People recovering from a stroke or a hand injury need to open and close a weak hand hundreds of times a day, mostly at home and without a therapist. They need an air-driven rehabilitation glove for the right hand, with a rechargeable tabletop console that powers it. An online brand will sell it. It travels as a single parcel, and a glove that leaks, pinches or arrives with something rattling comes back.

The glove must close the hand and also open it, because many of these hands rest half curled. The user must be able to leave out any finger. Only soft material may touch the skin. The console offers an automatic, a resistance and a mirror mode; the last follows a radio glove from the same kit. It shows time and strength, and people must be able to talk over it.

The hand is a medium one. Its long fingers have joints 36 and 31 mm apart and 23 mm from the last joint to the tip. The joints lie about 6.5 mm under the skin of the back.

| Need | Target or limit |
|---|---|
| Yearly volume | 30,000 |
| Travel of a long finger, three joints added | at least 160° |
| Torque at each driven joint, straight and in the fist | at least 0.06 N m |
| Time to close the hand | 5 s at most |
| Release of every finger on pause, power off or flat battery | within 2 s |
| Mass | glove 200 g, console 600 g |
| Console, without hose | within 160 x 130 x 65 mm |
| Height above the back of the hand | 35 mm at most |
| Distance from console to hand | at least 1 m |
| Running time on one charge | 80 minutes |
| Charging | USB-C, 5 V 2 A |
| Air parts | tight at 1.5 times the top working pressure |
| Packed drop | 0.8 m, nothing loose |

# The design

## What a weak finger asks of the air

The hand's own joints can be the hinges, so the glove needs no pins to line up with them. Something on the back of each finger must lengthen to bend it and shorten to straighten it. The hard cases are the two ends of travel: the fist, where stretched parts pull back, and the straight finger, where muscle tone resists.

I set the top working level at 100 kPa and the air line 8 mm above the cloth. With 2 mm cloth the joints lie 8.5 mm under its face, so the lever is 16.5 mm.

## Three choices that set the layout

| Choice | Taken | Rejected | Why it loses |
|---|---|---|---|
| Drive | a short bellows over each driven joint, between anchors | one bellows along the finger | Under pressure a bellows bows like a column, at a pressure that falls with length squared. A 26 mm span starts at about 50 kPa (estimate); 106 mm would start at 50 x (26/106)² = 3 kPa |
| Opening | vacuum | return springs | A spring that gives 0.06 N m on a straight finger takes at least that from the roughly 0.08 N m available in the fist |
| Leaving out a finger | five hand valves on the glove | five solenoid valves in the console | 5 x 19 g = 95 g takes the console to its 600 g limit, and five hoses run to the hand instead of one |

There are thirteen spans: three on each long finger, two on the thumb and two on the little finger. The little finger therefore has one joint that isn't driven separately.

## Torque from a 12.2 mm bore

The bellows are 15.8 mm across the crests and 9.8 at the roots, with a 0.6 mm skin. The working bore is (15.8 + 9.8)/2 - 0.6 = 12.2 mm, or 117 mm².

- Closing: 0.1 N/mm² x 117 = 11.7 N, and 11.7 x 16.5 = 0.19 N m at rest.
- In the fist, with a joint 43° from rest, I estimate that the folds leave 0.10 N m.
- The cloth takes about 0.02 of that. A 21.6 x 2 mm strip of 0.3 MPa stretches 23% at mid-thickness and pulls 3 N on 7.5 mm. I rate the joint at 0.07 N m.
- Opening at -60 kPa: 7 N, or about 0.12 N m at rest, with an estimated 0.09 left when the finger is straight.

The spans are moulded in their rest shapes: straight at the thumb's root and the long fingers' knuckles, curved by 22° to 40° elsewhere. A long finger then travels from about 2° to 189°.

## Holding the thrust on soft cloth

Each anchor is an open frame 14.5 wide, 16 high and up to 16 mm long, with a spigot in it for each bellows cuff. In a middle anchor two spans push against each other, so a 2 mm wide post is enough. In base and tip anchors the spigot takes the full 11.7 N. As a beam 11.8 mm long, held at both ends, a post of 6 x 1.2 mm sees 17.3 N mm / 1.44 mm³ = 12 MPa. At 2 mm wide it would see 36 MPa on every stroke, too close to ABS's yield. A knee behind the foot leads the load into the floor.

The thrust also tips a base anchor: 11.7 x 8 / 12.6 = 7.4 N on its two hooks. On the shorter tip anchor it is 11.7 x 8 / 6.6 = 14 N. Glue on stretch cloth alone would peel, so a plate inside the glove hooks through the cloth into each anchor. A 2 mm cloth pad covers the plate, and on the hand only cloth meets the skin.

## Five valves in the width of a hand

The four finger valves stand 20 to 22 mm apart and their levers are 28 mm long; the thumb's sits on the side of the hand. The index and middle levers would meet in mid-turn. The middle one stands 6 mm higher and passes 1.6 mm above the index lever's arm. Its top is 28 mm above the skin.

Each valve is a plug in a rubber liner whose wall is squeezed from 1.3 to 1.1 mm. That seals the ports and holds the lever where it is set.

A plain plug would shut a finger's air in, where neither pause nor a flat battery could let it out. So the plug has a groove 2.2 mm wide and 1 mm deep, a quarter turn from its cross hole and open to the room through the hollow stud at its foot. Shutting the lever brings the groove to the finger's port. It begins to open at about 44°, just before the cross hole closes at 46°. Those 2° are 0.1 mm on the plug, within a rubber port's tolerance, so a lever left there may still trap air. The groove has to be widened before release. While the lever is open, 2.3 mm of squeezed liner part the groove from the ports; at the liner's ends it is 1.5 mm.

A long finger's spans hold 3 x 56/13 = 13 ml, so at 100 kPa 13 ml of free air must leave. Through about 1.5 mm² I expect at least 0.1 l/s on average, which takes 0.13 s.

The plug also fits its body half a turn round. The groove would then vent the supply line and shut the finger's air in. Body and liner are alike at both ends, so each valve is blown into from both ends, with its lever shut, before it gets its tubes. The end that lets air out through the stud takes the finger's tube.

A splitter on the wrist turns one 6 x 4 mm hose into five tubes. The hose is 1.2 m long and locks into the console with a 50° turn.

The hand back runs on for 28 mm behind the wrist. If it ended there, up to 8 mm of the distributor's hard edge and the loop of the thumb's feed tube would lie over bare skin. It reaches 20 mm past that edge and about 4 mm past the tube, and its side walls cover the skin beside them.

## Filling, reversing and letting go

The pump is a bought diaphragm unit: 5 l/min, +120 and -60 kPa. Stretched spans and hose hold about 56 + 15 = 71 ml. At 100 kPa that is 71 x 2 = 142 ml of free air, so filling would take at most 1.7 s at full flow. Flow drops as pressure rises, so I expect about 3 s.

Two three-way solenoid valves swap the pump's inlet and outlet. A third valve is open without current and shut only while the glove works, so any loss of power vents pressure and vacuum alike. A 110 kPa relief valve and a pressure sensor watch the line.

Pump, valves and electronics draw about 8.8 W. Two 18650 cells hold 7.4 x 2.4 = 17.8 Wh, which gives 2.0 h.

## A console built for the parcel

Pump, solenoid valves and battery lie side by side in the lower shell. The pump sits in a rubber sleeve squeezed between ribs and a clamp. Cradle corners lap the ends of the solenoid valves, and a rib of the upper shell closes over the dump valve. Foam presses on the battery. The two tight pump loops and the dump valve's tube are 7 x 4 silicone, so that vacuum doesn't flatten them.

All wiring stays in the console. Keyed plugs serve the battery, drives and sensor, and a twelve-way ribbon with a slack loop lets the lid stand beside the base while it is plugged in.

## Materials and processes at 30,000 a year

| Pieces | Material | Process | What it asks of the shape |
|---|---|---|---|
| 13 bellows | TPU, 80 Shore A | injection moulded, blown off the core | thin, even skin; rounded folds |
| 18 anchors, 18 plates | ABS | injection moulded | anchors open at both sides for slides |
| Valve bodies, levers, caps; hose plug, air socket | acetal | injection moulded | drafted seats, cored plugs |
| Valve liners | NBR | moulded | parting line off the sealing faces |
| Hand back | faced sponge rubber | formed on a last | rounded shoulders |
| Finger backs, straps | faced sponge rubber | die cut | butt seams under the anchors |
| Finger and tip pockets | faced sponge rubber | formed over a heated finger form | flat seam allowances |
| Splitter, distributor, shells | ABS | injection moulded | draft; 2.4 mm shell walls |
| Face window, distributor plate | PC sheet | die cut | flat outlines |
| Pump sleeve | EPDM | cut from hose | constant section |

## Sew first, then add the stiff parts

All cloth is sewn bare. Each chain is built from base to tip and leak-tested, then set on the cloth and clamped from inside. Valves and distributor follow. In the console the tubed air set goes in first, then battery, power board and lid. Four screws open the case. Two more free the battery retainer with the power board still on it.

## Check against the brief

| Target | Verdict |
|---|---|
| Volume | processes suit it; not costed |
| Hundreds of strokes a day | not shown; the buyer has to name a service life, to which bellows, cuffs, hooks and pump must be cycled |
| Travel 160° | about 187° by geometry; to be tested on hands |
| Torque 0.06 N m | estimated 0.07 in the fist, 0.09 straight, but only 0.055 in the fist if the joints lie 3 mm deeper; to be tested |
| Closing in 5 s | about 3 s expected; to be tested |
| Release in 2 s | about 1 s expected for fingers whose levers are open, and under 0.2 s for a finger whose lever is being shut, but open for a lever left near 45°; to be tested. The plug's vent groove is one more place that can leak |
| Mass | met: 173 g and 505 g |
| Console size | met: 137 x 115 x 57 mm with the socket's flange |
| Height 35 mm | met: 28 mm |
| Distance 1 m | met: 1.2 m hose, of which about 1.05 m is left beyond its turn round the forearm |
| 80 minutes | met: 2.0 h by calculation |
| USB-C charging | socket fitted; the charger's pins and setting resistor need checking against the data sheet |
| Tight at 1.5 times | 150 kPa leak test; to be tested |
| Soft contact | met on the hand and wrist, with pads under every plate and the hand back under the distributor and the thumb's feed tube; **missed** past the cuff, where the polyurethane hose lies on a bare forearm. Before release the hose needs a cloth sleeve wherever it can lie on the arm. How far that is, with the console 1 m away, and what keeps the sleeve from creeping along the hose have to be tried on arms; the sleeve draws on the glove's spare 27 g |
| Modes, time and strength | the panel has three mode signs, four digits and nine level marks; the control board still needs a radio, which the model lacks; control and radio link to be tested |
| Drop, noise, pinching | to be tested; the parcel's box and inserts have yet to be drawn |

The model doesn't have the hose's sleeve yet.

These weak spots stay open:

- A finger with more tone than the vacuum can overcome stays partly bent. The buyer must say how much tone to allow for; above 0.09 N m it takes a stronger vacuum or wider bellows.
- Against a finger that doesn't yield, a span bows outward by an estimated 7 mm at the top level. It needs a cloth loop over its middle, which isn't in the model yet.
- Joints may lie some 3 mm deeper than assumed, which stretches the cloth more. It then takes 4.3 N x 10.5 mm = 0.045 N m, and the 0.055 left in the fist misses the target; the cloth over the joints would have to be thinner.
- Pause and power are the only stops. Whether the glove needs one too is a question for the buyer. The power key's timing pin must be checked before the board is released.

design.py (build123d, millimetres) builds the pieces and their assembly, and ends with product, the parts list, where each made piece names the folder of its shop programs. Its other words: bodies: what moves as one, the first standing still; joins: how the copies of a body hold; joints: a tree, each at 0 in the pose drawn; stops: copies that meet at the end of a range; cables: drawn only; order: each copy with the way it comes from, and how far; show: about six seconds of the product at work; stands: false if it is held, hung or bolted down; mounted: what a wall, door or bench holds; slings: cloth or cord fast to two bodies; yearly: how many are made in a year; spec: the ratings, loads, sizes and flows of such a product; drives: what moves each axis; tools: tool points with their payload. Part 1 of 3:

FILE: design.py
"""Pneumatic hand rehabilitation glove, right hand, size M, with its rechargeable console."""
import functools
import math

from build123d import *


CONSOLE = Pos(-85, 0, 0)
HAND_TILT = 22
GLOVE = Pos(82, -79, 73) * Rot(HAND_TILT, 0, 0)  # on the back of the wrist: y to the fingers, z out of the back

# ---- Air line
TUBE_D, TUBE_BORE, AIR_BORE = 6, 4, 2.2  # stock 6 x 4 tube
THICK_TUBE_D = 7  # stock 7 x 4 silicone keeps the console's tight bends open under vacuum
BARB_L, BARB_STEM, BARB_D, BARB_TIP, BARB_CONE = 8, 4.05, 4.6, 3.9, 3
TUBE_GAP, LEAD, REAR_LEAD = 0.3, 8.5, 16  # from a barb's root: to its tube's end, and to where the tube starts to bend

# ---- Bellows chains
AIR_Z = 8  # height of the air line over the cloth
STRAIGHT, ARCHED, LONG_ARCHED, CURLED = (24, 0, 10), (24, 30, 9), (28, 22, 10), (26, 40, 9)  # a span's length, rest angle and folds
CREST_D, ROOT_D = 15.8, 9.8
SKIN, FOLD_R, CUFF_L = 0.6, 0.2, 4  # in TPU of 80 Shore A a span's rate is 0.2 N/mm; its folds close when the finger is straight
ANCHOR_W, ANCHOR_L, ANCHOR_H, ANCHOR_WALL, ANCHOR_ROOF, ANCHOR_FLOOR = 14.5, 16, 16, 1.6, 1.8, 2.4
BASE_EDGE, MIDDLE_EDGE = 0.6, 1.3  # chamfers along the anchors' tops
TIP_FOOT, TIP_TOP = 10, 7.5  # the tip anchor's length on the cloth and at its top
CUFF_HOLE, TUBE_HOLE, HOLE_FLARE = ROOT_D + 0.8, TUBE_D + 0.4, 0.5
CUFF_BORE, FITTING_WALL = ROOT_D - 2 * SKIN, 1.2
SPIGOT_D, SPIGOT_BARB, SPIGOT_TIP = CUFF_BORE + 0.1, CUFF_BORE + 0.5, CUFF_BORE - 0.4  # the cuff is stretched over the barb and bonded
CUFF_KEY_W, CUFF_KEY_L, CUFF_KEY_PLAY = 2, 1, 0.2  # the key holds a curved span upright
THRUST_POST_W, KNEE = 6, 2  # the post that carries a base or tip anchor's spigot, and the knee behind its foot
WAIST_D, WAIST_RIB_D, WAIST_RIB_W, WAIST_RIB_AT = 6.4, 7.2, 1, 1.6
BACKING_W, END_BACKING_L, BACKING_T, BACKING_R, BACKING_SQUEEZE = 10, 12, 1.2, 1.5, 0.4  # the plates inside the glove that clamp the cloth to the anchors
SNAP_W, SNAP_T, SNAP_CATCH, SNAP_NOSE, SNAP_PLAY = 2.6, 1.1, 0.35, 1.6, 0.1  # hook and plate bend together on the way in, the hook by 1.7%
SNAP_IN, SNAP_ROOM, SNAP_HOLE = 3.4, 1.8, 3.2  # from each face that a bellows pushes on; the anchor's slot; the hole in the cloth
LINING_W, LINING_L, LINING_R = 11.4, 18, 3  # a pad of the glove's own cloth covers each plate and its edges
JOINT_DEPTH = 8.5  # the wearer's joints lie this far under the cloth's face
DRAFT, SHUT_OFF_DRAFT, INNER_R = 1, 4, 0.5

# ---- Cloth
CLOTH, POCKET_CLOTH, THUMB_CLOTH = 2, 1, 1.5  # sponge rubber with a four-way stretch facing, 0.3 MPa
FINGER_W, THUMB_W = 21.6, 26
LOOP_BORE, TIP_BORE, ALLOWANCE, NECK_FLAT = 18, 16.5, 3, 1.2  # round the finger; the pockets' edges lie flat under the back and are overcast with it
TIP_POCKET_BEHIND, TIP_RUN, FINGERTIP_R = 4, 13, 4  # a tip pocket takes a last phalanx of 23
THUMB_POCKET, THUMB_RUN, THUMB_TIP_R = (THUMB_W, 21, 8), 10, 10  # width, depth at the mouth and corner radius; the back's run past the last span, and its roll
THUMB_POCKET_BEHIND, THUMB_FLOOR_DIP = 6, 12
SEAM_Y, SEAM_SLANT = 86, 5
SEAM = Pos(0, SEAM_Y, 0) * Rot(0, 0, SEAM_SLANT)  # where blue meets black
HAND_L, HAND_SIDE = 82, 26
KNUCKLE_ROW = (0, -69.5, 45.3, 7)  # along the hand, left edge, right edge, shoulder radius
WRIST_ROW = (-HAND_L, -59.5, 22.5, 17)
GATHER = ((10, 0), (4, 1.2), (0, 3.4))  # the thumb side draws in toward the wrist: distance from it, and by how much
WRIST_COVER = 28  # the hand back runs on behind the wrist, under the distributor's edge and the thumb's feed tube
WRIST_STRAP, PALM_STRAP = (-54, 34, 40, 25), (-24, 20, 38, 16)  # along the hand, width, depth of the flap, width of the tape
BAND_R, BAND_LAP, BAND_REACH, FLAP_REACH = 14, 8, 10, 28  # band and flap reach this far past the hand's middle
TAPE_T, TAPE_IN, HOOK_L, LOOP_L = 1.2, 3, 30, 50
WEB_X, WEB_Y, WEB_R, WEB_FLARE = -57, 110, 12, 2  # bottom of the notch between thumb and index finger, toward which that finger's cloth widens
STITCH_PITCH, THREAD_W, THREAD_H, SEAM_ZIGZAG, EDGE_ZIGZAG = 3, 0.5, 0.25, 3, 1.4
THUMB_SEAM_AT, THUMB_SEAM_L, THUMB_SEAM_SLANT = (-6, -2), 42, 20  # on the sides of the thumb's pocket
LITTLE_SEAM_FROM = 26  # the little finger's edge stitches begin this far from its base anchor
KNUCKLE_SEAM_L, KNUCKLE_SEAM_LAP = 26, 2  # inside the glove, from the black panel to the knuckles

# ---- Digits: where each base anchor stands, and its spans from there to the tip
INDEX = Pos(-30.6, 88, 0) * Rot(0, 0, 3)
MIDDLE = Pos(-10.5, 96, 0)
RING = Pos(10, 88.5, 0) * Rot(0, 0, -3)
LITTLE_AHEAD = 8.5
LITTLE = RING * Pos(FINGER_W + 0.1, LITTLE_AHEAD, 0)
THUMB_SIDE = SEAM * Pos(KNUCKLE_ROW[1], 0, 0)  # the hand's side wall at the thumb
THUMB_AHEAD, THUMB_DOWN, THUMB_DIP, THUMB_OPPOSE = 4, 14.5, 15, 25
THUMB_ON_SIDE = Pos(0, THUMB_AHEAD, -THUMB_DOWN) * Rot(-THUMB_DIP, 0, 0) * Rot(0, -90, 0)
THUMB = THUMB_SIDE * THUMB_ON_SIDE
DIGITS = {"thumb": (THUMB, (STRAIGHT, CURLED)), "index": (INDEX, (STRAIGHT, ARCHED, CURLED)), "middle": (MIDDLE, (STRAIGHT, ARCHED, CURLED)),
          "ring": (RING, (STRAIGHT, ARCHED, CURLED)), "little": (LITTLE, (LONG_ARCHED, CURLED))}

# ---- Hand valves
VALVE_BEHIND = {"thumb": 26, "index": 26, "middle": 26, "ring": 26, "little": 39.5}  # from the base anchor
VALVE_D, VALVE_UP, VALVE_DOWN, VALVE_NECK, COLLAR_D = 11, 7, 5, 6.4, 6.6
VALVE_BORE, VALVE_FLOOR, VALVE_PLAY, PLUG_D, PLUG_CORE, PLUG_WEB, CAP_T = 8.2, 1.2, 0.3, 6, 3.4, 2.2, 1.6
STUD_D, STUD_BORE, STUD_PLAY, STAKE_D, STAKE_T = 4.2, 2.4, 0.2, 6.2, 0.7  # the plug's hollow stud is heat-staked in the cap
LEVER_L, LEVER_W, LEVER_H, HUB_D, HUB_CORE, HUB_CROWN = 28, 4.4, 4.4, 12, 5.6, 0.6
LUG_ANGLE, LUG_H, VALVE_TURN = 30, 2.5, 90
TALL_RISE = 6  # the middle finger's lever swings over its neighbours
LINER_D, LINER_L, LINER_BORE, LINER_PORT, DOG_W, DOG_GRIP = 8.3, 5.6, 5.7, 2.5, 1.6, 0.9  # 70 Shore A; its wall is squeezed by 15%, and fills its gland to 80%
THRUST_D, THRUST_PLAY, DETENT_D, DETENT_H, DETENT_L = 7, 1, 1.2, 0.3, 0.9  # the plug's step, with room for the squeezed liner to lengthen, and the ribs under it
BLEED_W, BLEED_DEEP, BLEED_FOOT, BLEED_WINDOW = 2.2, 1, -4, 1.6  # the plug's vent groove, its lower end, and the window from there into the hollow stud

# ---- Distributor
BOX_CORNERS = ((0, 43.5, 70), (35, 39, 7.5), (39.8, 19, 60), (35.6, -2, 4.5))  # half of the outline: x, y, radius
BOX_H, BOX_WALL, BOX_EDGE = 15, 1.8, 2.5
PLATE_IN, PLATE_T, PLATE_SUNK, PLATE_PLAY = 4.2, 1, 0.7, 0.9
BOX_SCREWS, BOX_BOSS_D, BOX_SCREW_SEAT, BOX_SPIGOT = ((-16, 6), (16, 6), (0, 31)), 7.2, 9.4, 1  # under the plate
PORT_PITCH, SPLITTER_Y, SPLITTER_L, SPLITTER_W, SPLITTER_WALL, SPLITTER_TOP = 19, 18, 66, 9, 1.4, 11.4
DIRECTOR_H, DIRECTOR_W, LID_PLUG = 0.4, 0.7, 1.2  # the ridge that melts in the ultrasonic weld, and the step that centres the lid
PORT_X = [PORT_PITCH * (k - 1.5) for k in range(4)]
REAR_PORT_X, NOTCH_D, RELIEF_NOTCH_D = 25, 6.8, 5.5
THUMB_LOOP = ((-30, -15, 8), (-47, -21, 5), (-66, -7, 0), (-74, 18, -4))
HOSE_LOOP = ((4, -22, -54), (30, -44, -48), (42, -50, -26), (35, -38, -3), (26, -18, 7))  # from under the cuff, round the forearm and over the wrist
COIL_AT, COIL_R, COIL_TURNS, COIL_PITCH = (84, 24, TUBE_D / 2 + 0.3), 36, 3.75, 6.5  # the slack of the 1.2 m hose lies under the hand

# ---- Console shells
CASE_W, CASE_D, CASE_H, CASE_R, WALL = 135, 115, 57, 31, 2.4
SEAM_Z, FOOT_Z, RIM, RIM_EDGE = 24, 2, 6.5, 2.2
LEDGE_W, LEDGE_DOWN = 0.6, 3  # the step round the rim
BOWL_STEP, BOWL_DRAFT, BOWL_R = 0.3, 8, 10
FLOOR_Z = FOOT_Z + WALL
LIP_H, LIP_IN, LIP_PLAY = 2, 1.45, 0.25
VENT_D = 4.5
FACE_T, FACE_SUNK, FACE_PLAY, MASK_T, DIFFUSER_T = 1.5, 0.2, 0.2, 1.2, 1.2
DECK_Z = CASE_H - FACE_SUNK - FACE_T - MASK_T
WINDOW_W, WINDOW_D, WINDOW_R = 93, 72, 6
RIB, SLIM_DRAFT = 1.5, 0.6
CASE_SCREWS = [(x, y) for x in (-49, 49) for y in (-39, 39)]
CASE_BOSS_Z, CASE_BOSS_D, CASE_BORE = 42, 9.2, 6.2
FEET, FOOT_D, FOOT_H = [(x, y) for x in (-38, 38) for y in (-33, 33)], 10, 3
SLOT_ROWS, SLOT_W, SLOT_PITCH = ((46, 12, 5), (-20.5, 8, 3), (-44, 12, 5)), 1.6, 4  # x, length and count; two rows cool the solenoid valves
BIG_SCREW, SMALL_SCREW = (2.9, 9.5, 5.5, 2.4), (2.2, 6.5, 4.2, 1.8)  # tapping screws: thread, length, head, head height
BIG_PILOT, BIG_CLEAR, BIG_BOSS, SMALL_PILOT, SMALL_CLEAR, SMALL_BOSS = 2.3, 3.4, 5.8, 1.7, 2.7, 4.6

# ---- Panel
DIGIT_X, DIGIT_Y, DIGIT_W, DIGIT_H, STROKE, STROKE_GAP = (-19, -7.2, 7.2, 19), 20, 9, 12.2, 1.6, 0.65
COLON_D, COLON_PITCH = 1.8, 4.4
CHARGE_AT, CHARGE_PITCH, CHARGE_W, CHARGE_H = (18, 31), 3.6, 2.6, 4.6
RUN_AT, PAUSE_AT, MARK = (33.5, 23.5), (33.5, 16), 4
MODE_Y, MODE_PITCH, MODE_W, MODE_H = 6.3, 13.5, 2.8, 4.4
LEVELS, LEVEL_Y, LEVEL_R, LEVEL_STEP, LEVEL_W, LEVEL_H = 9, -6.6, 52, 6.8, 5.1, 3.2
KEY_Y, KEY_PITCH, KEY_D, POWER_KEY_D, KEY_LINE = -26, 18.5, 13.4, 14.6, 1.4
KEY_X = [KEY_PITCH * k for k in range(-2, 3)]
WELL_WALL, SPRING_D, SPRING_WIRE, SPRING_FREE = 1, 10, 0.4, 8
SIGN_PLAY, GATE_PLAY = 0.18, 0.5  # round the diffuser's pads in the mask's windows; round the edges that bear a gate mark
PEGS, PEG_D, PEG_L, GRID_T, GRID_GAP = ((-40, 29), (40, -12)), 2, 2, 1.2, 0.3

# ---- Console inside, all
BOARD_T = 1.6
CONTROL_W, CONTROL_D, CONTROL_CORNER, CONTROL_TOP = 108, 74, 12, 48
CONTROL_HOLES = [(x, y) for x in (-50.5, 50.5) for y in (-20, 20)]
SPRING_L = DECK_Z - DIFFUSER_T - CONTROL_TOP
GRID_DEEP = SPRING_L - GRID_GAP - GRID_T
POWER_OUTLINE = ((-64.5, -13), (-64.5, -27), (-52.8, -27), (-52.8, -33), (-43, -33), (-43, -45), (22, -45), (22, -28), (30.5, -22), (30.5, -13))
POWER_HOLES, POWER_Z = ((-49, -29), (27, -16.5), (18.5, -41.5)), 31
USB_Y, USB_W, USB_H, USB_L, USB_OUT = -20, 8.94, 3.26, 6.8, 1.2  # USB Type-C receptacle
USB_PLUG_W, USB_PLUG_H = 12.8, 7  # clears the largest USB Type-C plug body, 12.35 x 6.5
USB_X, USB_Z = POWER_OUTLINE[0][0] - USB_OUT, POWER_Z + BOARD_T + USB_H / 2
PH_PITCH, PH_END, PH_W, PH_H, PH_PLUG_H = 2, 3.9, 4.5, 6, 8  # JST PH header and plug
SOCKETS = {"J2": (16, -32.5, 90, 3), "J3": (10, -16.5, 0, 2), "J4": (-8, -16.5, 0, 2), "J5": (1, -16.5, 0, 2),
           "J6": (7, -41.5, 0, 4), "J7": (-28, -41.5, 0, 12), "J8": (19, -16.5, 0, 2)}  # on the power board: x, y, angle, pins
PANEL_SOCKET_AT, PANEL_SOCKET_D, PANEL_SOCKET_H = (SOCKETS["J7"][0], -10.5), 8, 5.5
PUMP_X, PUMP_Y, PUMP_D, MOTOR_D, MOTOR_L, PORT_GAP = -35, 26, 28, 27.7, 33, 13
PUMP_STACK = ((6, 28), (1.5, 27.4), (2, 28), (1.5, 27.4), (21, 28))  # port cover, valve sheet, valve plate, diaphragm, crank housing
HEAD_L = sum(length for length, _ in PUMP_STACK)
PUMP_END, TAG_PITCH, TAG_L = PUMP_X + HEAD_L + MOTOR_L, 18, 3.5
WIRE_D, RIBBON_D, WIRE_BEND, SENSOR_H = 1.1, 1, 4.2, 4.5
SLEEVE_D, SLEEVE_BORE, SLEEVE_X, SLEEVE_L, SLEEVE_SEAT = 33, 27, -29, 54, 32.8  # 40 Shore A; stretched on the pump, its wall is squeezed by 17%
CRADLE_X, STOP_Z, STOP_L, STOP_PITCH, STOP_GAP = (-25, -3, 21), 13, 8, 6, 0.8
LANE_Y, SOLENOID_X, SOLENOID_W, SOLENOID_H, SOLENOID_HEAD, SOLENOID_COIL = -2, -37.5, 15, 13, 7, 20
SOLENOID_END = SOLENOID_X + SOLENOID_HEAD + SOLENOID_COIL
SOLENOID_RIB_X, SOLENOID_RIB_Z, SOLENOID_BED_PITCH = SOLENOID_END - SOLENOID_COIL / 2, 32, 12
SOLENOID_PLAY, SOLENOID_END_PLAY, CORNER_T, CORNER_LAP, CORNER_LEAD_IN = 0.3, 0.45, 1.2, 1.5, 0.5  # at the cradle's mouth; its corners lap the ends of the valves' frames
WYE_X, WYE_ANGLE, WYE_ARM, WYE_BEND, CROSS_X, CROSS_ARM, HUB_TUBE_D = 15.2, 45 / 2, 6, 12, 38, 3, 6.4
DUMP_W, DUMP_H, DUMP_L, DUMP_RISE, DUMP_BEND, DUMP_RIBS, DUMP_PLAY = 10, 12, 22, 35, 12, (13, 20), 0.2  # the dump valve; its tube's slope and radius; its cradle
KEEPER_LEG, KEEPER_DROP, KEEPER_SLOPE = 5, 2, 20  # the legs of the rib over the dump valve
CLAMP_FROM, CLAMP_TO, CLAMP_T, CLAMP_FOOT, CLAMP_REACH, TONGUE_TO = -26, 12, 2, 2.5, 22, -12
CLAMP_SCREWS = ((7.5, PUMP_Y - CLAMP_REACH), (-7, PUMP_Y + CLAMP_REACH))
PACK_AT, PACK_L, PACK_W, PACK_H = (-8, -30.5), 70, 37.5, 19  # two 18650 cells with their tabs, board and wrap
PACK_PLAY, PACK_LEAD_IN = 0.7, 1  # at each end
RETAINER_SCREWS, RETAINER_T, RETAINER_Z = ((-56, -31), (32, -34)), 3, 25.4  # both screws lie beside the power board
RETAINER_OUTLINE = ((-60, -27), (-60, -35), (-54, -35), (-52, -33), (-42, -33), (-42, -45), (22, -45), (36.5, -38), (36.5, -30.5), (30.5, -28), (30.5, -13), (-46, -13))
PAD_L, PAD_W, PAD_T = 40, 18, 3  # soft foam, squeezed by a third
SOCKET_D, SOCKET_BORE, SOCKET_DEPTH, FLANGE_D, FLANGE_T, FLANGE_PLAY = 10.4, 7, 10, 14, 1.5, 0.3
SOCKET_X = CASE_W / 2 + FLANGE_PLAY + FLANGE_T  # its mouth
MOUTH_D, MOUTH_L, FIN_SPAN, FIN_T = 7.8, 4.4, 13, 2
NOSE_PLAY, NOSE_L, GROOVE_D, GROOVE_W, GROOVE_AT, RING_BORE, RING_CORD = 0.3, 9.3, 4.6, 2, 7, 4.5, 1.5
BAYONET_SPAN, BAYONET_W, BAYONET_T, BAYONET_TURN = 10, 2, 1.8, 50
PLUG_LIFT, BUMP_W, BUMP_H, CUSHION_BORE, CUSHION_CORD = 0.5, 1, 0.25, 4, 1.6  # an O-ring of 50 Shore A under the plug's nose presses its lugs behind two bumps
GRIP_D, GRIP_RIB_D, GRIP_RIBS, GRIP_PITCH = 6.4, 10, 5, 2.6
GRIP_L = (GRIP_RIBS - 0.5) * GRIP_PITCH

ALONG_X, ALONG_Y = Rot(0, 90, 0), Rot(-90, 0, 0)  # lay a piece's z along x or y
AGAINST_X, AGAINST_Y, UPSIDE_DOWN = Rot(0, -90, 0), Rot(90, 0, 0), Rot(180, 0, 0)
STANDING, ABOUT_TURN = (Align.CENTER, Align.CENTER, Align.MIN), Rot(0, 0, 180)


# ================================================================ Shared features
def point(frame, x=0.0, y=0.0, z=0.0):
    return (frame * Pos(x, y, z)).position


def way(frame, x=0.0, y=0.0, z=0.0):
    return point(frame, x, y, z) - frame.position


def turned(*profile):
    """A body of revolution about z, from corners (diameter, z); a third number rounds that corner."""
    with BuildPart() as body:
        with BuildSketch(Plane.XZ) as section:
            Polygon(*[(d / 2, z) for d, z, *_ in profile], align=None)
            for d, z, radius in (corner for corner in profile if len(corner) == 3):
                fillet(section.vertices().sort_by_distance((d / 2, z, 0))[0], radius)
        revolve(axis=Axis.Z)
    return body.part


def grown(d, length, draft=SLIM_DRAFT):
    """A size at the far end of a drafted face."""
    return d + 2 * length * math.tan(math.radians(draft))


def post(d, tip, root, draft=SLIM_DRAFT):
    """A drafted boss or core pin along z, d across at its tip."""
    return turned((0, tip), (d, tip), (grown(d, abs(tip - root), draft), root), (0, root))


def rib(length, width, tip, root, draft=SLIM_DRAFT):
    """A drafted rib along z, length x width at its tip."""
    with BuildPart() as body:
        with BuildSketch(Plane.XY.offset(tip)):
            Rectangle(length, width)
        extrude(amount=root - tip, taper=-draft)
    return body.part


def barb(root, foot=0.0):
    """A hose barb along z from root on; its stem reaches back to foot."""
    tip = root + BARB_L
    return turned((0, foot), (BARB_STEM, foot), (BARB_STEM, tip - BARB_CONE), (BARB_D, tip - BARB_CONE), (BARB_TIP, tip), (0, tip))


def air_bore(inner, mouth):
    """The drafted bore of a barb, narrowest at its inner end."""
    return turned((0, inner), (grown(AIR_BORE, -BARB_L / 2), inner), (grown(AIR_BORE, abs(mouth - inner) - BARB_L / 2), mouth), (0, mouth))


def tube_path(start, end, *via, lead=LEAD):
    """From the root of one barb to the root of another; each is a frame whose z runs along its barb."""
    first, last = point(start, z=lead), point(end, z=LEAD)
    with BuildLine() as path:
        Line(point(start, z=TUBE_GAP), first)
        Spline(first, *via, last, tangents=(way(start, z=1), way(end, z=-1)), tangent_scalars=(1, 1))
        Line(last, point(end, z=TUBE_GAP))
    return path.wire()


def laid_tube(path, d=TUBE_D):
    with BuildPart() as tube:
        with BuildSketch(Plane(path @ 0, z_dir=path % 0)):
            Circle(d / 2)
            Circle(TUBE_BORE / 2, mode=Mode.SUBTRACT)
        sweep(path=path)
    return tube.part


def straight_tube(root_to_root):
    return turned((TUBE_BORE, TUBE_GAP), (TUBE_D, TUBE_GAP), (TUBE_D, root_to_root - TUBE_GAP), (TUBE_BORE, root_to_root - TUBE_GAP))


def make_screw(d, length, head_d, head_h):
    return turned((0, -length), (0.2 * d, -length), (d, 0.8 * d - length), (d, 0), (head_d, 0), (head_d, 0.58 * head_h), (0.66 * head_d, head_h), (0, head_h))


# ================================================================ Bellows chains
def span_radius(span):
    """Of the cloth's face under a curved span."""
    return span[0] / math.radians(span[1]) - AIR_Z


def along_span(span, s):
    """The frame on the cloth under the place s of a span's centre line; the cuffs beyond its ends run straight."""
    length, angle, _ = span
    if not angle or s <= 0:
        return Pos(0, s, 0)
    return Pos(0, 0, -span_radius(span)) * Rot(-angle * min(s, length) / length, 0, 0) * Pos(0, max(s - length, 0), span_radius(span))


def span_step(span, next_length=ANCHOR_L):
    """From the middle of one anchor to the middle of the next."""
    return Pos(0, ANCHOR_L / 2, 0) * along_span(span, span[0]) * Pos(0, next_length / 2, 0)


def anchor_frames(digit):
    frame, spans = DIGITS[digit]
    frames = [frame]
    for span in spans:
        frames.append(frames[-1] * span_step(span, TIP_TOP if span == CURLED else ANCHOR_L))
    return frames


ON_AIR_LINE, SPAN_START = Pos(0, 0, AIR_Z), Pos(0, ANCHOR_L / 2, 0)


def folded(span, inset, beyond=0.0):
    """A solid along a span, inset from the bellows' outside: round roots and crests, joined by flanks, and a cuff at each end."""
    length, folds, half = span[0], span[2], span[0] / span[2] / 2
    root, crest = ROOT_D / 2 + FOLD_R, CREST_D / 2 - FOLD_R - SKIN  # the centres of their arcs
    flank = math.degrees(math.atan2(crest - root, half) + math.asin((2 * FOLD_R + SKIN) / math.hypot(half, crest - root)))
    faces, rims = [], []
    for k in range(2 * folds + 1):
        with BuildLine() as line:
            if k % 2:
                CenterArc((crest, 0), FOLD_R + SKIN - inset, -flank, 2 * flank)
            else:
                start, end = flank * (k > 0), flank * (k < 2 * folds)
                CenterArc((root, 0), FOLD_R + inset, 180 + start, -start - end)
        arc, frame = line.edge(), along_span(span, k * half) * ON_AIR_LINE
        faces.append(frame * Face.revolve(arc, 360, Axis.Y))
        rims += [frame * Pos(0, p.Y, 0) * Edge.make_circle(p.X, Plane.XZ) for p in (arc @ 0, arc @ 1)]
    first, last = (along_span(span, s) * ON_AIR_LINE * Edge.make_circle(ROOT_D / 2 - inset, Plane.XZ) for s in (-CUFF_L - beyond, length + CUFF_L + beyond))
    rims = [first, *rims, last]
    faces += [Face.make_surface_from_curves(a, b) for a, b in zip(rims[::2], rims[1::2])]
    return Solid(Shell([*faces, Face(Wire(first)), Face(Wire(last))])).fix()


def span_faces(span):
    """The two anchor faces that a span pushes on, from the middle of the first anchor; y points out of each."""
    return SPAN_START, span_step(span, 0) * ABOUT_TURN


def cuff_key(play=0.0):
    with BuildPart() as part:
        with Locations((0, -CUFF_L - FITTING_WALL, 1)):
            Box(CUFF_KEY_W + 2 * play, FITTING_WALL + CUFF_KEY_L + play, AIR_Z / 2, align=(Align.CENTER, Align.MIN, Align.MIN))
    return part.part


def cuff_notches(span):
    return [SPAN_START.inverse() * face * cuff_key(CUFF_KEY_PLAY) for face in span_faces(span)]


def bellows(span):
    with BuildPart() as part:
        add(folded(span, 0))
        add([folded(span, SKIN, 1), *cuff_notches(span)], mode=Mode.SUBTRACT)
    return part.part


def make_straight_bellows():
    return bellows(STRAIGHT)


def make_arched_bellows():
    return bellows(ARCHED)


def make_long_bellows():
    return bellows(LONG_ARCHED)


def make_curled_bellows():
    return bellows(CURLED)


def anchor_side(top, foot, inset=0.0, roof=0.0, floor=0.0):
    """An anchor seen from the side; the tip anchor's front leans."""
    lean = (foot - top) / ANCHOR_H
    with BuildSketch(Plane.YZ) as side:
        Polygon((inset - top / 2, floor), (foot - top / 2 - inset - floor * lean, floor), (top / 2 - inset + roof * lean, ANCHOR_H - roof), (inset - top / 2, ANCHOR_H - roof), align=None)
        if inset:
            fillet(side.vertices(), INNER_R)
    return side.sketch


def anchor_window(top, foot, side, reach=ANCHOR_W / 2):
    with BuildPart() as window:
        extrude(anchor_side(top, foot, ANCHOR_WALL, ANCHOR_ROOF, ANCHOR_FLOOR), amount=side * reach, taper=-DRAFT)
    return window.part


SPIGOT_ROOT = ANCHOR_L / 2 - CUFF_L - FITTING_WALL
BASE_FACES, MIDDLE_FACES, TIP_FACES = [SPAN_START], [SPAN_START, ABOUT_TURN * SPAN_START], [ABOUT_TURN * Pos(0, TIP_TOP / 2, 0)]


def wall_hole(d):
    inner = -ANCHOR_WALL - 2 * INNER_R
    return ON_AIR_LINE * ALONG_Y * turned((0, inner), (d, inner), (d, -HOLE_FLARE), (d + HOLE_FLARE, 0), (0, 0))


def spigot():
    """Behind an anchor's face: a barb for the cuff and a brim that stops it, on a post from floor to roof."""
    brim, bore = -CUFF_L - FITTING_WALL, SPIGOT_TIP - 2 * FITTING_WALL
    with BuildPart() as part:
        add(ON_AIR_LINE * ALONG_Y * turned((0, brim), (ROOT_D, brim), (ROOT_D, -CUFF_L), (SPIGOT_D, -CUFF_L), (SPIGOT_D, -ANCHOR_WALL),
                                           (SPIGOT_BARB, -ANCHOR_WALL), (SPIGOT_TIP, 0), (0, 0)))
        with Locations((0, brim + FITTING_WALL / 2, AIR_Z)):
            Box(CUFF_KEY_W, FITTING_WALL, ANCHOR_H - 2)
        add(cuff_key())
        add(ON_AIR_LINE * ALONG_Y * turned((0, -CUFF_L), (bore - 0.2, -CUFF_L, INNER_R), (bore, 0), (0, 0)), mode=Mode.SUBTRACT)
    return part.part


def thrust_post():
    """Where no second span pushes back, the spigot's post is broad, and a knee of 45 degrees leads the thrust into the floor."""
    back, sunk = -CUFF_L - FITTING_WALL, 1
    with BuildPart() as part:
        with BuildSketch(Plane.YZ):
            Polygon((-CUFF_L, ANCHOR_FLOOR - sunk), (-CUFF_L, ANCHOR_H - sunk), (back, ANCHOR_H - sunk), (back, ANCHOR_FLOOR + KNEE),
                    (back - KNEE - sunk, ANCHOR_FLOOR - sunk), align=None)
        extrude(amount=THRUST_POST_W / 2, both=True)
    return part.part


def snap_places(faces):
    """A hook stands at each edge of the backing plate, behind each face; x points out of that edge."""
    return [face * Pos(0, -SNAP_IN, 0) * turn * Pos(BACKING_W / 2, 0, 0) for face in faces for turn in (Pos(), ABOUT_TURN)]


def snap_slots(faces, reach=0.0):
    return [at * Pos(SNAP_PLAY - SNAP_ROOM / 2, 0, 0) * rib(SNAP_ROOM, SNAP_W + 2 * SNAP_PLAY, ANCHOR_FLOOR + INNER_R, -reach) for at in snap_places(faces)]


def anchor(top, foot, edge, faces):
    """A frame, open at both sides, with a spigot in each face that takes a bellows and slots for its backing plate's hooks."""
    with BuildPart() as part:
        with BuildSketch(Plane.XZ) as section:
            Rectangle(ANCHOR_W, ANCHOR_H, align=(Align.CENTER, Align.MIN))
            chamfer(section.vertices().group_by(Axis.Y)[-1], edge)
        extrude(amount=foot, both=True, taper=0.6)
        extrude(anchor_side(top, foot), amount=ANCHOR_W, both=True, mode=Mode.INTERSECT)
        add([anchor_window(top, foot, side) for side in (1, -1)], mode=Mode.SUBTRACT)
        add(snap_slots(faces), mode=Mode.SUBTRACT)
        with Locations(*faces):
            add(wall_hole(CUFF_HOLE), mode=Mode.SUBTRACT)
            add(spigot())
    return part.part


def inlet_bore(reach=0.0):
    return [ON_AIR_LINE * facing * air_bore(0, mouth) for facing, mouth in ((ALONG_Y, ANCHOR_L / 2), (AGAINST_Y, BARB_L - SPIGOT_ROOT + reach))]


def make_base_anchor():
    """The finger's tube comes through the rear wall onto a barb behind the spigot."""
    with BuildPart() as part:
        add(anchor(ANCHOR_L, ANCHOR_L, BASE_EDGE, BASE_FACES))
        add(BASE_FACES[0] * thrust_post())
        add(ABOUT_TURN * SPAN_START * wall_hole(TUBE_HOLE), mode=Mode.SUBTRACT)
        add(ON_AIR_LINE * AGAINST_Y * barb(-SPIGOT_ROOT, -SPIGOT_ROOT))
        add(inlet_bore(), mode=Mode.SUBTRACT)
    return part.part


def make_middle_anchor():
    """A ribbed waist leads the air from one spigot to the other."""
    near, far = WAIST_RIB_AT - WAIST_RIB_W / 2, WAIST_RIB_AT + WAIST_RIB_W / 2
    with BuildPart() as part:
        add(anchor(ANCHOR_L, ANCHOR_L, MIDDLE_EDGE, MIDDLE_FACES))
        with Locations(ON_AIR_LINE * ALONG_Y, ON_AIR_LINE * AGAINST_Y):
            add(turned((0, 0), (WAIST_D, 0), (WAIST_D, near), (WAIST_RIB_D, near), (WAIST_RIB_D, far), (WAIST_D, far), (WAIST_D, SPIGOT_ROOT), (0, SPIGOT_ROOT)))
            add(post(WAIST_D - 2 * FITTING_WALL, 0, ANCHOR_L / 2, DRAFT), mode=Mode.SUBTRACT)
    return part.part


def make_tip_anchor():
    """Its blind spigot shuts the chain."""
    with BuildPart() as part:
        add(anchor(TIP_TOP, TIP_FOOT, MIDDLE_EDGE, TIP_FACES))
        add(TIP_FACES[0] * thrust_post())
    return part.part


BACKING_Z, CATCH_Z = BACKING_SQUEEZE - CLOTH, ANCHOR_FLOOR - BACKING_W / 2 * math.tan(math.radians(DRAFT))


def snap_hook():
    """An arm on the plate's edge; its barb has a lead-in of 30 degrees and a square catch."""
    lean, barb_tip, top = grown(0, CATCH_Z - BACKING_Z) / 2, SNAP_PLAY + SNAP_CATCH, CATCH_Z + SNAP_NOSE
    with BuildPart() as part:
        with BuildSketch(Plane.XZ) as side:
            Polygon((0, BACKING_Z), (lean, CATCH_Z), (barb_tip, CATCH_Z), (barb_tip, CATCH_Z + 0.3), (barb_tip - 0.75, top), (2 * lean - SNAP_T, top),
                    (-SNAP_T, BACKING_Z), (-SNAP_T - INNER_R, BACKING_Z), (-SNAP_T - INNER_R, BACKING_Z - INNER_R), (-INNER_R, BACKING_Z - INNER_R), align=None)
            fillet(side.vertices().sort_by_distance((-SNAP_T, BACKING_Z, 0))[0], 0.3)
        extrude(amount=SNAP_W / 2, both=True)
        add(rib(BACKING_W, grown(SNAP_W, BACKING_Z - top), top, BACKING_Z - INNER_R), mode=Mode.INTERSECT)
    return part.part


def backing(length, faces):
    """Lies inside the glove, from an anchor's face back; its hooks pass through the cloth and snap over the anchor's floor."""
    with BuildPart() as part:
        with BuildSketch(Plane.XY.offset(BACKING_Z)):
            with Locations((0, (ANCHOR_L - length) / 2)):
                RectangleRounded(BACKING_W, length, BACKING_R)
        extrude(amount=-BACKING_T, taper=DRAFT)
        fillet(part.edges().group_by(Axis.Z)[0], INNER_R)
        with Locations(*snap_places(faces)):
            add(snap_hook())
    return part.part


def make_middle_backing():
    return backing(ANCHOR_L, MIDDLE_FACES)


def make_end_backing():
    return backing(END_BACKING_L, BASE_FACES)


def make_backing_pad():
    """Stuck under a backing plate, so that only cloth touches the hand."""
    with BuildPart() as part:
        with BuildSketch(Plane.XY.offset(BACKING_Z - BACKING_T)):
            RectangleRounded(LINING_W, LINING_L, LINING_R)
        extrude(amount=-CLOTH)
    return part.part


# ================================================================ Cloth
def runs_under(span, ahead=ANCHOR_L / 2):
    """The cloth from the middle of an anchor on: lengths, and (radius, angle) for bends."""
    return ANCHOR_L / 2, (span_radius(span), span[1]), ahead


DISTAL = span_step(CURLED, 0)  # on the cloth, where the last span ends
THUMB_FLOOR = Pos(0, -THUMB_POCKET_BEHIND, 0) * Rot(-THUMB_FLOOR_DIP, 0, 0)  # the mouth of the thumb's pocket, with y along its floor
THUMB_ROLL = 90 + THUMB_FLOOR_DIP - CURLED[1]
THUMB_BEND = point(THUMB_FLOOR.inverse() * DISTAL * Pos(0, THUMB_RUN, -THUMB_TIP_R) * Rot(-THUMB_ROLL, 0, 0), z=THUMB_TIP_R)
THUMB_RUNS = (*runs_under(CURLED, THUMB_RUN), (THUMB_TIP_R, THUMB_ROLL), THUMB_POCKET[1] + THUMB_BEND.Z)


def sleeve_runs(bore):
    """The middle of a pocket's cloth, from edge to edge: seam allowance, neck, round the finger, neck, allowance."""
    neck, belly = 1.5 * POCKET_CLOTH, (bore + POCKET_CLOTH) / 2
    turn = 180 - math.degrees(math.asin((FINGER_W / 2 - ALLOWANCE) / math.hypot(neck + belly, NECK_FLAT)) + math.atan2(NECK_FLAT, neck + belly))
    return ALLOWANCE, (neck, -turn), NECK_FLAT, (belly, 2 * turn), NECK_FLAT, (neck, -turn), ALLOWANCE


def sleeve_line(bore):
    at, heading, edges = Vector(-FINGER_W / 2, -CLOTH - POCKET_CLOTH / 2), Vector(1, 0), []
    with BuildLine():
        for run in sleeve_runs(bore):
            edges.append((JernArc(at, heading, *run) if isinstance(run, tuple) else Line(at, at + heading * run)).edge())
            at, heading = edges[-1] @ 1, edges[-1] % 1
    return edges


TIP_END = (FINGER_W, POCKET_CLOTH / 2 - (sleeve_line(TIP_BORE)[3] @ 0.5).Y, FINGER_W / 2)  # the flap that shuts a tip pocket
TIP_RUNS = (*runs_under(CURLED, TIP_RUN), (FINGERTIP_R, 90), TIP_END[1] - FINGERTIP_R)


def snap_holes(span, frame=Pos()):
    return [frame * at * Pos(-SNAP_T / 2, 0, 0) * post(SNAP_HOLE, -CLOTH - 1, 1, 0) for at in snap_places(span_faces(span))]


def back_line(runs, depth=0.0):
    """The side view of a finger's back, at a depth under its face."""
    with BuildLine() as line:
        at, heading = Vector(0, -depth), Vector(1, 0)
        for run in runs:
            edge = JernArc(at, heading, run[0] - depth, -run[1]) if isinstance(run, tuple) else Line(at, at + heading * run)
            at, heading = edge @ 1, edge % 1
    return line.wire()


def back_strip(runs, upper=0.0, lower=CLOTH, width=FINGER_W):
    outer, inner = back_line(runs, upper), back_line(runs, lower)
    with BuildPart() as part:
        with BuildSketch(Plane.YZ):
            with BuildLine():
                add([outer, inner])
                Line(outer @ 0, inner @ 0)
                Line(outer @ 1, inner @ 1)
            make_face()
        extrude(amount=width / 2, both=True)
    return part.part


def under_back(runs):
    """All that lies under a finger's back."""
    line, low = back_line(runs, CLOTH), -2 * THUMB_W
    with BuildPart() as part:
        with BuildSketch(Plane.YZ):
            with BuildLine():
                add(line)
                Polyline(line @ 1, ((line @ 1).X, low), (-ANCHOR_L, low), (-ANCHOR_L, -CLOTH), line @ 0)
            make_face()
        extrude(amount=FINGER_W, both=True)
    return part.part


def finger_prism(section, start, end, inset=0.0):
    """A pocket's round-bottomed section, from one y to another."""
    width, depth, radius = section
    with BuildPart() as part:
        with BuildSketch(Plane.XZ.offset(-start)):
            if 2 * radius < width:
                RectangleRounded(width - 2 * inset, 2 * (depth - inset), radius - inset)
            else:
                SlotOverall(2 * (depth - inset), width - 2 * inset, rotation=90)
        extrude(amount=start - end)
    return part.part


def sleeve(bore, start, end):
    """A pocket from one y to another; its seam allowances lie flat under the back."""
    with BuildPart() as part:
        for edge in sleeve_line(bore):
            with BuildSketch(Plane.XZ.offset(-start)):
                trace(edge, line_width=POCKET_CLOTH)
            extrude(amount=end - start, dir=(0, 1, 0))
    return part.part


def plain_back(span):
    with BuildPart() as part:
        add(back_strip(runs_under(span)))
        add(snap_holes(span), mode=Mode.SUBTRACT)
    return part.part


def make_finger_back():
    return plain_back(ARCHED)


def make_little_back():
    return plain_back(LONG_ARCHED)


def make_finger_pocket():
    """A loop under each finger's last middle anchor ties the chain to the finger."""
    return sleeve(LOOP_BORE, -ANCHOR_L / 2, ANCHOR_L / 2)


def make_tip_back():
    """It rolls over the fingertip and shuts the pocket's end."""
    with BuildPart() as part:
        add(back_strip(TIP_RUNS))
        with BuildPart(mode=Mode.INTERSECT):
            add(DISTAL * finger_prism(TIP_END, 0, PITCH))
            with Locations(DISTAL):
                Box(PITCH, PITCH, PITCH, align=(Align.CENTER, Align.MAX, Align.CENTER))
        add(snap_holes(CURLED), mode=Mode.SUBTRACT)
    return part.part


def make_tip_pocket():
    """It lies along the last phalanx; the seam draws its front corners into the back's roll."""
    return sleeve(TIP_BORE, -TIP_POCKET_BEHIND, TIP_RUN + FINGERTIP_R - CLOTH)


def make_thumb_back():
    with BuildPart() as part:
        add(back_strip(THUMB_RUNS, width=THUMB_W))
        add(THUMB_FLOOR * finger_prism(THUMB_POCKET, 0, 2 * PITCH), mode=Mode.INTERSECT)
        add(snap_holes(CURLED), mode=Mode.SUBTRACT)
    return part.part


def make_thumb_pocket():
    """Its floor dips with the curled thumb. Its edges butt under the back, cemented and blind-stitched."""
    with BuildPart() as part:
        add(finger_prism(THUMB_POCKET, 0, 2 * PITCH))
        add(finger_prism(THUMB_POCKET, 0, 2 * PITCH, THUMB_CLOTH), mode=Mode.SUBTRACT)
        add(THUMB_FLOOR.inverse() * under_back((*THUMB_RUNS[:-1], 2 * ANCHOR_L)), mode=Mode.INTERSECT)
    return part.part


def flat(frame, x, y):
    return tuple(point(frame, x, y))[:2]


def on_seam(x):
    return x, SEAM_Y + x * math.tan(math.radians(SEAM_SLANT))


def behind_seam():
    with BuildPart() as part:
        with Locations(SEAM):
            Box(3 * HAND_L, HAND_L, 2 * HAND_L, align=(Align.CENTER, Align.MAX, Align.CENTER))
    return part.part


def knuckle(digit, *corners, notch=False):
    """A flat length of the blue back, from the seam to the first middle anchor."""
    with BuildPart() as part:
        with BuildSketch() as outline:
            Polygon(*corners, align=None)
            if notch:
                fillet(outline.vertices().sort_by_distance((*corners[-2], 0))[0], WEB_R)
        extrude(amount=CLOTH, dir=(0, 0, -1))
        add([behind_seam(), *snap_holes(STRAIGHT, digit)], mode=Mode.SUBTRACT)
    return part.part


HALF, PITCH = FINGER_W / 2, ANCHOR_L + STRAIGHT[0]
MIDDLE_LEFT, MIDDLE_RIGHT = MIDDLE.position.X - HALF, MIDDLE.position.X + HALF


def make_index_knuckle():
    return knuckle(INDEX, on_seam(WEB_X), on_seam(MIDDLE_LEFT), (MIDDLE_LEFT, flat(INDEX, HALF, PITCH)[1]), flat(INDEX, -HALF, PITCH),
                   (flat(INDEX, -HALF, PITCH)[0] - WEB_FLARE, WEB_Y), (WEB_X, WEB_Y), notch=True)


def make_middle_knuckle():
    return knuckle(MIDDLE, on_seam(MIDDLE_LEFT), on_seam(MIDDLE_RIGHT), flat(MIDDLE, HALF, PITCH), flat(MIDDLE, -HALF, PITCH))


def make_ring_knuckle():
    return knuckle(RING, on_seam(MIDDLE_RIGHT), flat(RING, HALF, -ANCHOR_L / 2), flat(RING, HALF, PITCH), (MIDDLE_RIGHT, flat(RING, -HALF, PITCH)[1]))


def shoulder(reach, depth, radius, start, end, side=1):
    """Cloth that runs in from reach along x, rolls down at x = 0 and hangs to depth."""
    with BuildPart() as part:
        with BuildSketch(Plane.XZ.offset(-start)):
            for inset, mode in ((0, Mode.ADD), (CLOTH, Mode.SUBTRACT)):
                with Locations((side * reach, -depth)):
                    RectangleRounded(2 * (reach - inset), 2 * (depth - inset), radius - inset, mode=mode)
            with Locations((side * reach / 2, -depth / 2)):
                Rectangle(reach, depth, mode=Mode.INTERSECT)
        extrude(amount=start - end)
    return part.part


LITTLE_SIDE = SEAM * Pos(KNUCKLE_ROW[2], 0, 0) * Rot(0, 0, LITTLE.orientation.Z - SEAM_SLANT)  # the hand's side wall at the little finger


def make_little_knuckle():
    corner = point(LITTLE_SIDE.inverse() * LITTLE, -HALF)
    with BuildPart() as part:
        add(shoulder(-corner.X, HAND_SIDE, KNUCKLE_ROW[3], -ANCHOR_L, corner.Y, side=-1))
        add(LITTLE_SIDE.inverse() * behind_seam(), mode=Mode.SUBTRACT)
    return part.part


def make_thumb_web():
    """The web of the thumb, rolled down into the wall that carries the thumb's first two anchors."""
    to_side, radius = THUMB_SIDE.inverse(), KNUCKLE_ROW[3]
    upper, lower = (point(THUMB_ON_SIDE, x, PITCH) for x in (THUMB_W / 2, -THUMB_W / 2))
    with BuildPart() as part:
        add(shoulder(2 * FINGER_W, 2 * FINGER_W, radius, -ANCHOR_L, upper.Y))
        with BuildSketch(Plane.YZ):
            Polygon((-ANCHOR_L, 1), (-ANCHOR_L, -HAND_SIDE), (0, -HAND_SIDE), (lower.Y, lower.Z), (upper.Y, upper.Z),
                    (upper.Y - THUMB_POCKET_BEHIND, -radius), (upper.Y - THUMB_POCKET_BEHIND, 1), align=None)
        extrude(amount=2 * FINGER_W, both=True, mode=Mode.INTERSECT)
        low = point(to_side, WEB_X, WEB_Y)
        with BuildSketch() as notch:
            Polygon(flat(to_side, WEB_X, 0), (3 * FINGER_W, 0), (3 * FINGER_W, 2 * PITCH), (radius, 2 * PITCH), (radius, low.Y + 2), (low.X, low.Y), align=None)
            fillet(notch.vertices().sort_by_distance((radius, low.Y + 2, 0))[0], WEB_R / 2)
        extrude(amount=radius, both=True, mode=Mode.SUBTRACT)
        add([to_side * behind_seam(), *snap_holes(STRAIGHT, THUMB_ON_SIDE)], mode=Mode.SUBTRACT)
    return part.part


def hand_form(inset, depth, beyond=0.0):
    """The back of the hand, from behind the wrist to the seam: its shoulders grow rounder toward the arm."""
    with BuildPart() as part:
        for ahead, gather in ((HAND_L + beyond, 0), *GATHER, (-WRIST_COVER - beyond, GATHER[-1][1])):
            y, left, right, radius = (b + (a - b) * ahead / HAND_L for a, b in zip(KNUCKLE_ROW, WRIST_ROW))
            left += gather
            with BuildSketch(Plane.XZ.offset(-y)) as section:
                Polygon((left + inset, -depth), (right - inset, -depth), (right - inset, -inset), (left + inset, -inset), align=None)
                fillet(section.vertices().group_by(Axis.Y)[-1], radius - inset)
        loft(ruled=True)
    return part.part


def make_hand_back():
    with BuildPart() as part:
        add(hand_form(0, HAND_SIDE))
        add(hand_form(CLOTH, HAND_SIDE + 1, 1), mode=Mode.SUBTRACT)
    return part.part


def inside_wall(edge, y):
    """The frame on the inside of the hand's left (1) or right (2) wall, with y along that wall."""
    slope = (KNUCKLE_ROW[edge] - WRIST_ROW[edge]) / HAND_L
    return Pos(KNUCKLE_ROW[edge] + slope * y + (CLOTH if edge == 1 else -CLOTH), y, 0) * Rot(0, 0, -math.degrees(math.atan(slope)))


def strap_middle(strap):
    """Under the hand, midway between its walls, on the outer face of a strap's flap."""
    y, _, depth, _ = strap
    return Pos((inside_wall(1, y).position.X + inside_wall(2, y).position.X) / 2, y, -depth)


def wing_root(strap, edge):
    """It leaves its wall squarely, and so far back that its roll ends on the strap's line."""
    wall = inside_wall(edge, strap[0])
    return wall * Pos(0, -BAND_R * math.tan(math.radians(abs(wall.orientation.Z))), 0)


def wing_frame(strap, edge):
    """The band on the left wall lies over both tapes and the flap on the right wall."""
    return wing_root(strap, edge) * Pos(0, 0, -strap[2] - (2 * TAPE_T + CLOTH) * (edge == 1)) * UPSIDE_DOWN


def wing(strap, edge):
    """Sewn inside a wall, it rolls under the hand and runs straight across it; drawn upside down."""
    width, frame = strap[1], wing_frame(strap, edge)
    side, reach = (1, BAND_REACH) if edge == 1 else (-1, FLAP_REACH)
    across = frame.inverse() * strap_middle(strap)
    with BuildPart() as part:
        add(shoulder(2 * HAND_L, -frame.position.Z - HAND_SIDE + BAND_LAP, BAND_R, -HAND_L, HAND_L, side))
        with BuildSketch():
            with Locations(Pos(across.position.X, across.position.Y) * Rot(0, 0, -across.orientation.Z) * Pos(side * (reach - HAND_L), 0)):
                RectangleRounded(2 * HAND_L, width, width / 3)
            Rectangle(2 * BAND_R, 2 * HAND_L, mode=Mode.SUBTRACT)
            Rectangle(2 * BAND_R, width / way(across, x=1).X)
        extrude(amount=-HAND_L, mode=Mode.INTERSECT)
    return part.part


def make_wrist_band():
    return wing(WRIST_STRAP, 1)


def make_wrist_flap():
    return wing(WRIST_STRAP, 2)


def make_palm_strap():
    return wing(PALM_STRAP, 1)


def make_palm_flap():
    return wing(PALM_STRAP, 2)

def make_tape(length, strap):
    """Hooks on the band, loops on the flap. The black cloth is loop-faced too, so the hooks grip on past the flap, down to a wrist of 150."""
    with BuildPart() as part:
        Box(length, strap[3], TAPE_T, align=(Align.CENTER, Align.CENTER, Align.MAX))
    return part.part


def zigzag(length, width):
    """A thread's track along y."""
    steps = round(2 * length / STITCH_PITCH)
    left = [((k % 2 - 0.5) * width - THREAD_W, k * length / steps) for k in range(steps + 1)]
    with BuildSketch() as track:
        Polygon(*[(x + 2 * THREAD_W, y) for x, y in left], *left[::-1], align=None)
    return track.sketch


def straight_stitch(length, width):
    with BuildPart() as part:
        extrude(zigzag(length, width), amount=THREAD_H, both=True)
    return part.part


def make_seam_stitch():
    """It runs across the hand and over both its shoulders."""
    width, radius = KNUCKLE_ROW[2] - KNUCKLE_ROW[1], KNUCKLE_ROW[3]
    with BuildPart() as part:
        with BuildSketch(Plane.YZ):
            with Locations((width / 2, -HAND_SIDE)):
                for more, mode in ((THREAD_H, Mode.ADD), (-THREAD_H, Mode.SUBTRACT)):
                    RectangleRounded(width + 2 * more, 2 * (HAND_SIDE + more), radius + more, mode=mode)
        extrude(amount=SEAM_ZIGZAG, both=True)
        extrude(Pos(0, THREAD_W) * zigzag(width - 2 * THREAD_W, SEAM_ZIGZAG), amount=radius, both=True, mode=Mode.INTERSECT)
    return part.part


def make_thumb_stitch():
    return straight_stitch(THUMB_SEAM_L, EDGE_ZIGZAG)


def make_knuckle_stitch():
    """Joins two neighbouring lengths from the inside."""
    return straight_stitch(KNUCKLE_SEAM_L, SEAM_ZIGZAG)


def make_cross_stitch():
    """Joins two lengths of a finger's back, end to end, from the inside."""
    return straight_stitch(FINGER_W - 2 * THREAD_W, SEAM_ZIGZAG)


def make_strap_stitch():
    return straight_stitch(PALM_STRAP[1], SEAM_ZIGZAG)


def edge_stitch(runs, start=0.0):
    with BuildPart() as part:
        extrude(Pos(0, start) * zigzag((back_line(runs) @ 1).X - start, EDGE_ZIGZAG), amount=PITCH, both=True)
        add(back_strip(runs, -THREAD_H, THREAD_H), mode=Mode.INTERSECT)
    return part.part


def make_finger_stitch():
    return edge_stitch(runs_under(ARCHED))


def make_little_stitch():
    return edge_stitch(runs_under(LONG_ARCHED), LITTLE_SEAM_FROM)


def make_tip_stitch():
    return edge_stitch(runs_under(CURLED, TIP_RUN))


# ================================================================ Hand valves
def sector(d, start, angle, low, high):
    with BuildPart() as part:
        add(turned((0, low), (d, low), (d, high), (0, high)))
        with BuildSketch(Plane.XY.offset(low)):
            Polygon((0, 0), *[(2 * d * math.cos(a), 2 * d * math.sin(a)) for a in (math.radians(start + angle * k / 2) for k in range(3))], align=None)
        extrude(amount=high - low, mode=Mode.INTERSECT)
    return part.part


LUG_FROM, SEAT_Z = (VALVE_TURN - LUG_ANGLE) / 2, VALVE_FLOOR - VALVE_DOWN


def drafted(d, low, high):
    """A round seat or plug that is d across at the tubes' level, and narrows downward."""
    return turned((0, low), (grown(d, low), low), (grown(d, high), high), (0, high))


def liner_dogs(length, width):
    """Two dogs on the valve's floor, on which the liner stands with its ports toward the tubes."""
    return [Pos(side * VALVE_BORE / 2, 0, 0) * rib(length, width, DOG_GRIP - LINER_L / 2, SEAT_Z) for side in (1, -1)]


def detents():
    """Four ribs on the plug, which click into grooves of the liner at both ends of the turn."""
    rib_on_plug = Pos((PLUG_D - DETENT_D) / 2 + DETENT_H, 0, 0) * post(DETENT_D, LINER_L / 2 - DETENT_L, LINER_L / 2 + THRUST_PLAY)
    return [Rot(0, 0, angle + VALVE_TURN / 2) * rib_on_plug for angle in range(0, 360, VALVE_TURN)]


def valve_seat():
    with BuildPart() as part:
        add([drafted(VALVE_BORE, SEAT_Z, VALVE_UP), drafted(PLUG_D + VALVE_PLAY, -VALVE_DOWN, 0)])
        add(liner_dogs(VALVE_BORE - PLUG_D - 2 * VALVE_PLAY, DOG_W), mode=Mode.SUBTRACT)
    return part.part


def make_valve_body():
    """A lined plug cock: the tube runs along y, the plug stands along z. Two notches in its rim end the quarter turn."""
    with BuildPart() as part:
        add(turned((0, -VALVE_DOWN), (grown(VALVE_D, -VALVE_DOWN, DRAFT), -VALVE_DOWN), (VALVE_D, 0), (grown(VALVE_D, -VALVE_UP, DRAFT), VALVE_UP), (0, VALVE_UP)))
        with Locations(ALONG_Y, AGAINST_Y):
            add([post(COLLAR_D, VALVE_NECK, 0, 0), barb(VALVE_NECK)])
        add(valve_seat(), mode=Mode.SUBTRACT)
        add([facing * air_bore(VALVE_BORE / 2 - 1, VALVE_NECK + BARB_L) for facing in (ALONG_Y, AGAINST_Y)], mode=Mode.SUBTRACT)
        add(turned((0, VALVE_UP - 0.3), (VALVE_BORE, VALVE_UP - 0.3), (VALVE_BORE + 0.7, VALVE_UP), (0, VALVE_UP)), mode=Mode.SUBTRACT)
        add([sector(HUB_D, side + LUG_FROM - VALVE_TURN - 0.3, VALVE_TURN + LUG_ANGLE + 0.6, VALVE_UP - LUG_H - VALVE_PLAY, VALVE_UP) for side in (0, 180)], mode=Mode.SUBTRACT)
    return part.part


def make_valve_liner():
    """Seals round both ports, and its grip and its grooves keep the lever where it is set."""
    with BuildPart() as part:
        add(drafted(LINER_D, -LINER_L / 2, LINER_L / 2))
        add(drafted(LINER_BORE, -LINER_L, LINER_L), mode=Mode.SUBTRACT)
        Cylinder(LINER_PORT / 2, VALVE_D, rotation=(90, 0, 0), mode=Mode.SUBTRACT)
        add(liner_dogs(LINER_BORE, DOG_W + VALVE_PLAY) + detents(), mode=Mode.SUBTRACT)
    return part.part


PLUG_FOOT = -VALVE_DOWN - VALVE_PLAY
STAKE_SPARE = STAKE_T * (STAKE_D ** 2 - STUD_D ** 2) / (STUD_D ** 2 - STUD_BORE ** 2)  # the length of stud that makes the head


def plug_vent():
    """A groove a quarter turn from the cross hole: when the lever is shut, it leads the finger's air down into the hollow stud and out to the room."""
    top, outside = BLEED_W / 2, PLUG_D / 2 + 0.5
    return [AGAINST_X * Pos((top + BLEED_FOOT) / 2, 0, 0) * rib(top - BLEED_FOOT, BLEED_W, PLUG_D / 2 - BLEED_DEEP, outside),
            AGAINST_X * Pos(BLEED_FOOT + BLEED_WINDOW / 2, 0, 0) * rib(BLEED_WINDOW, BLEED_WINDOW, 0, outside)]
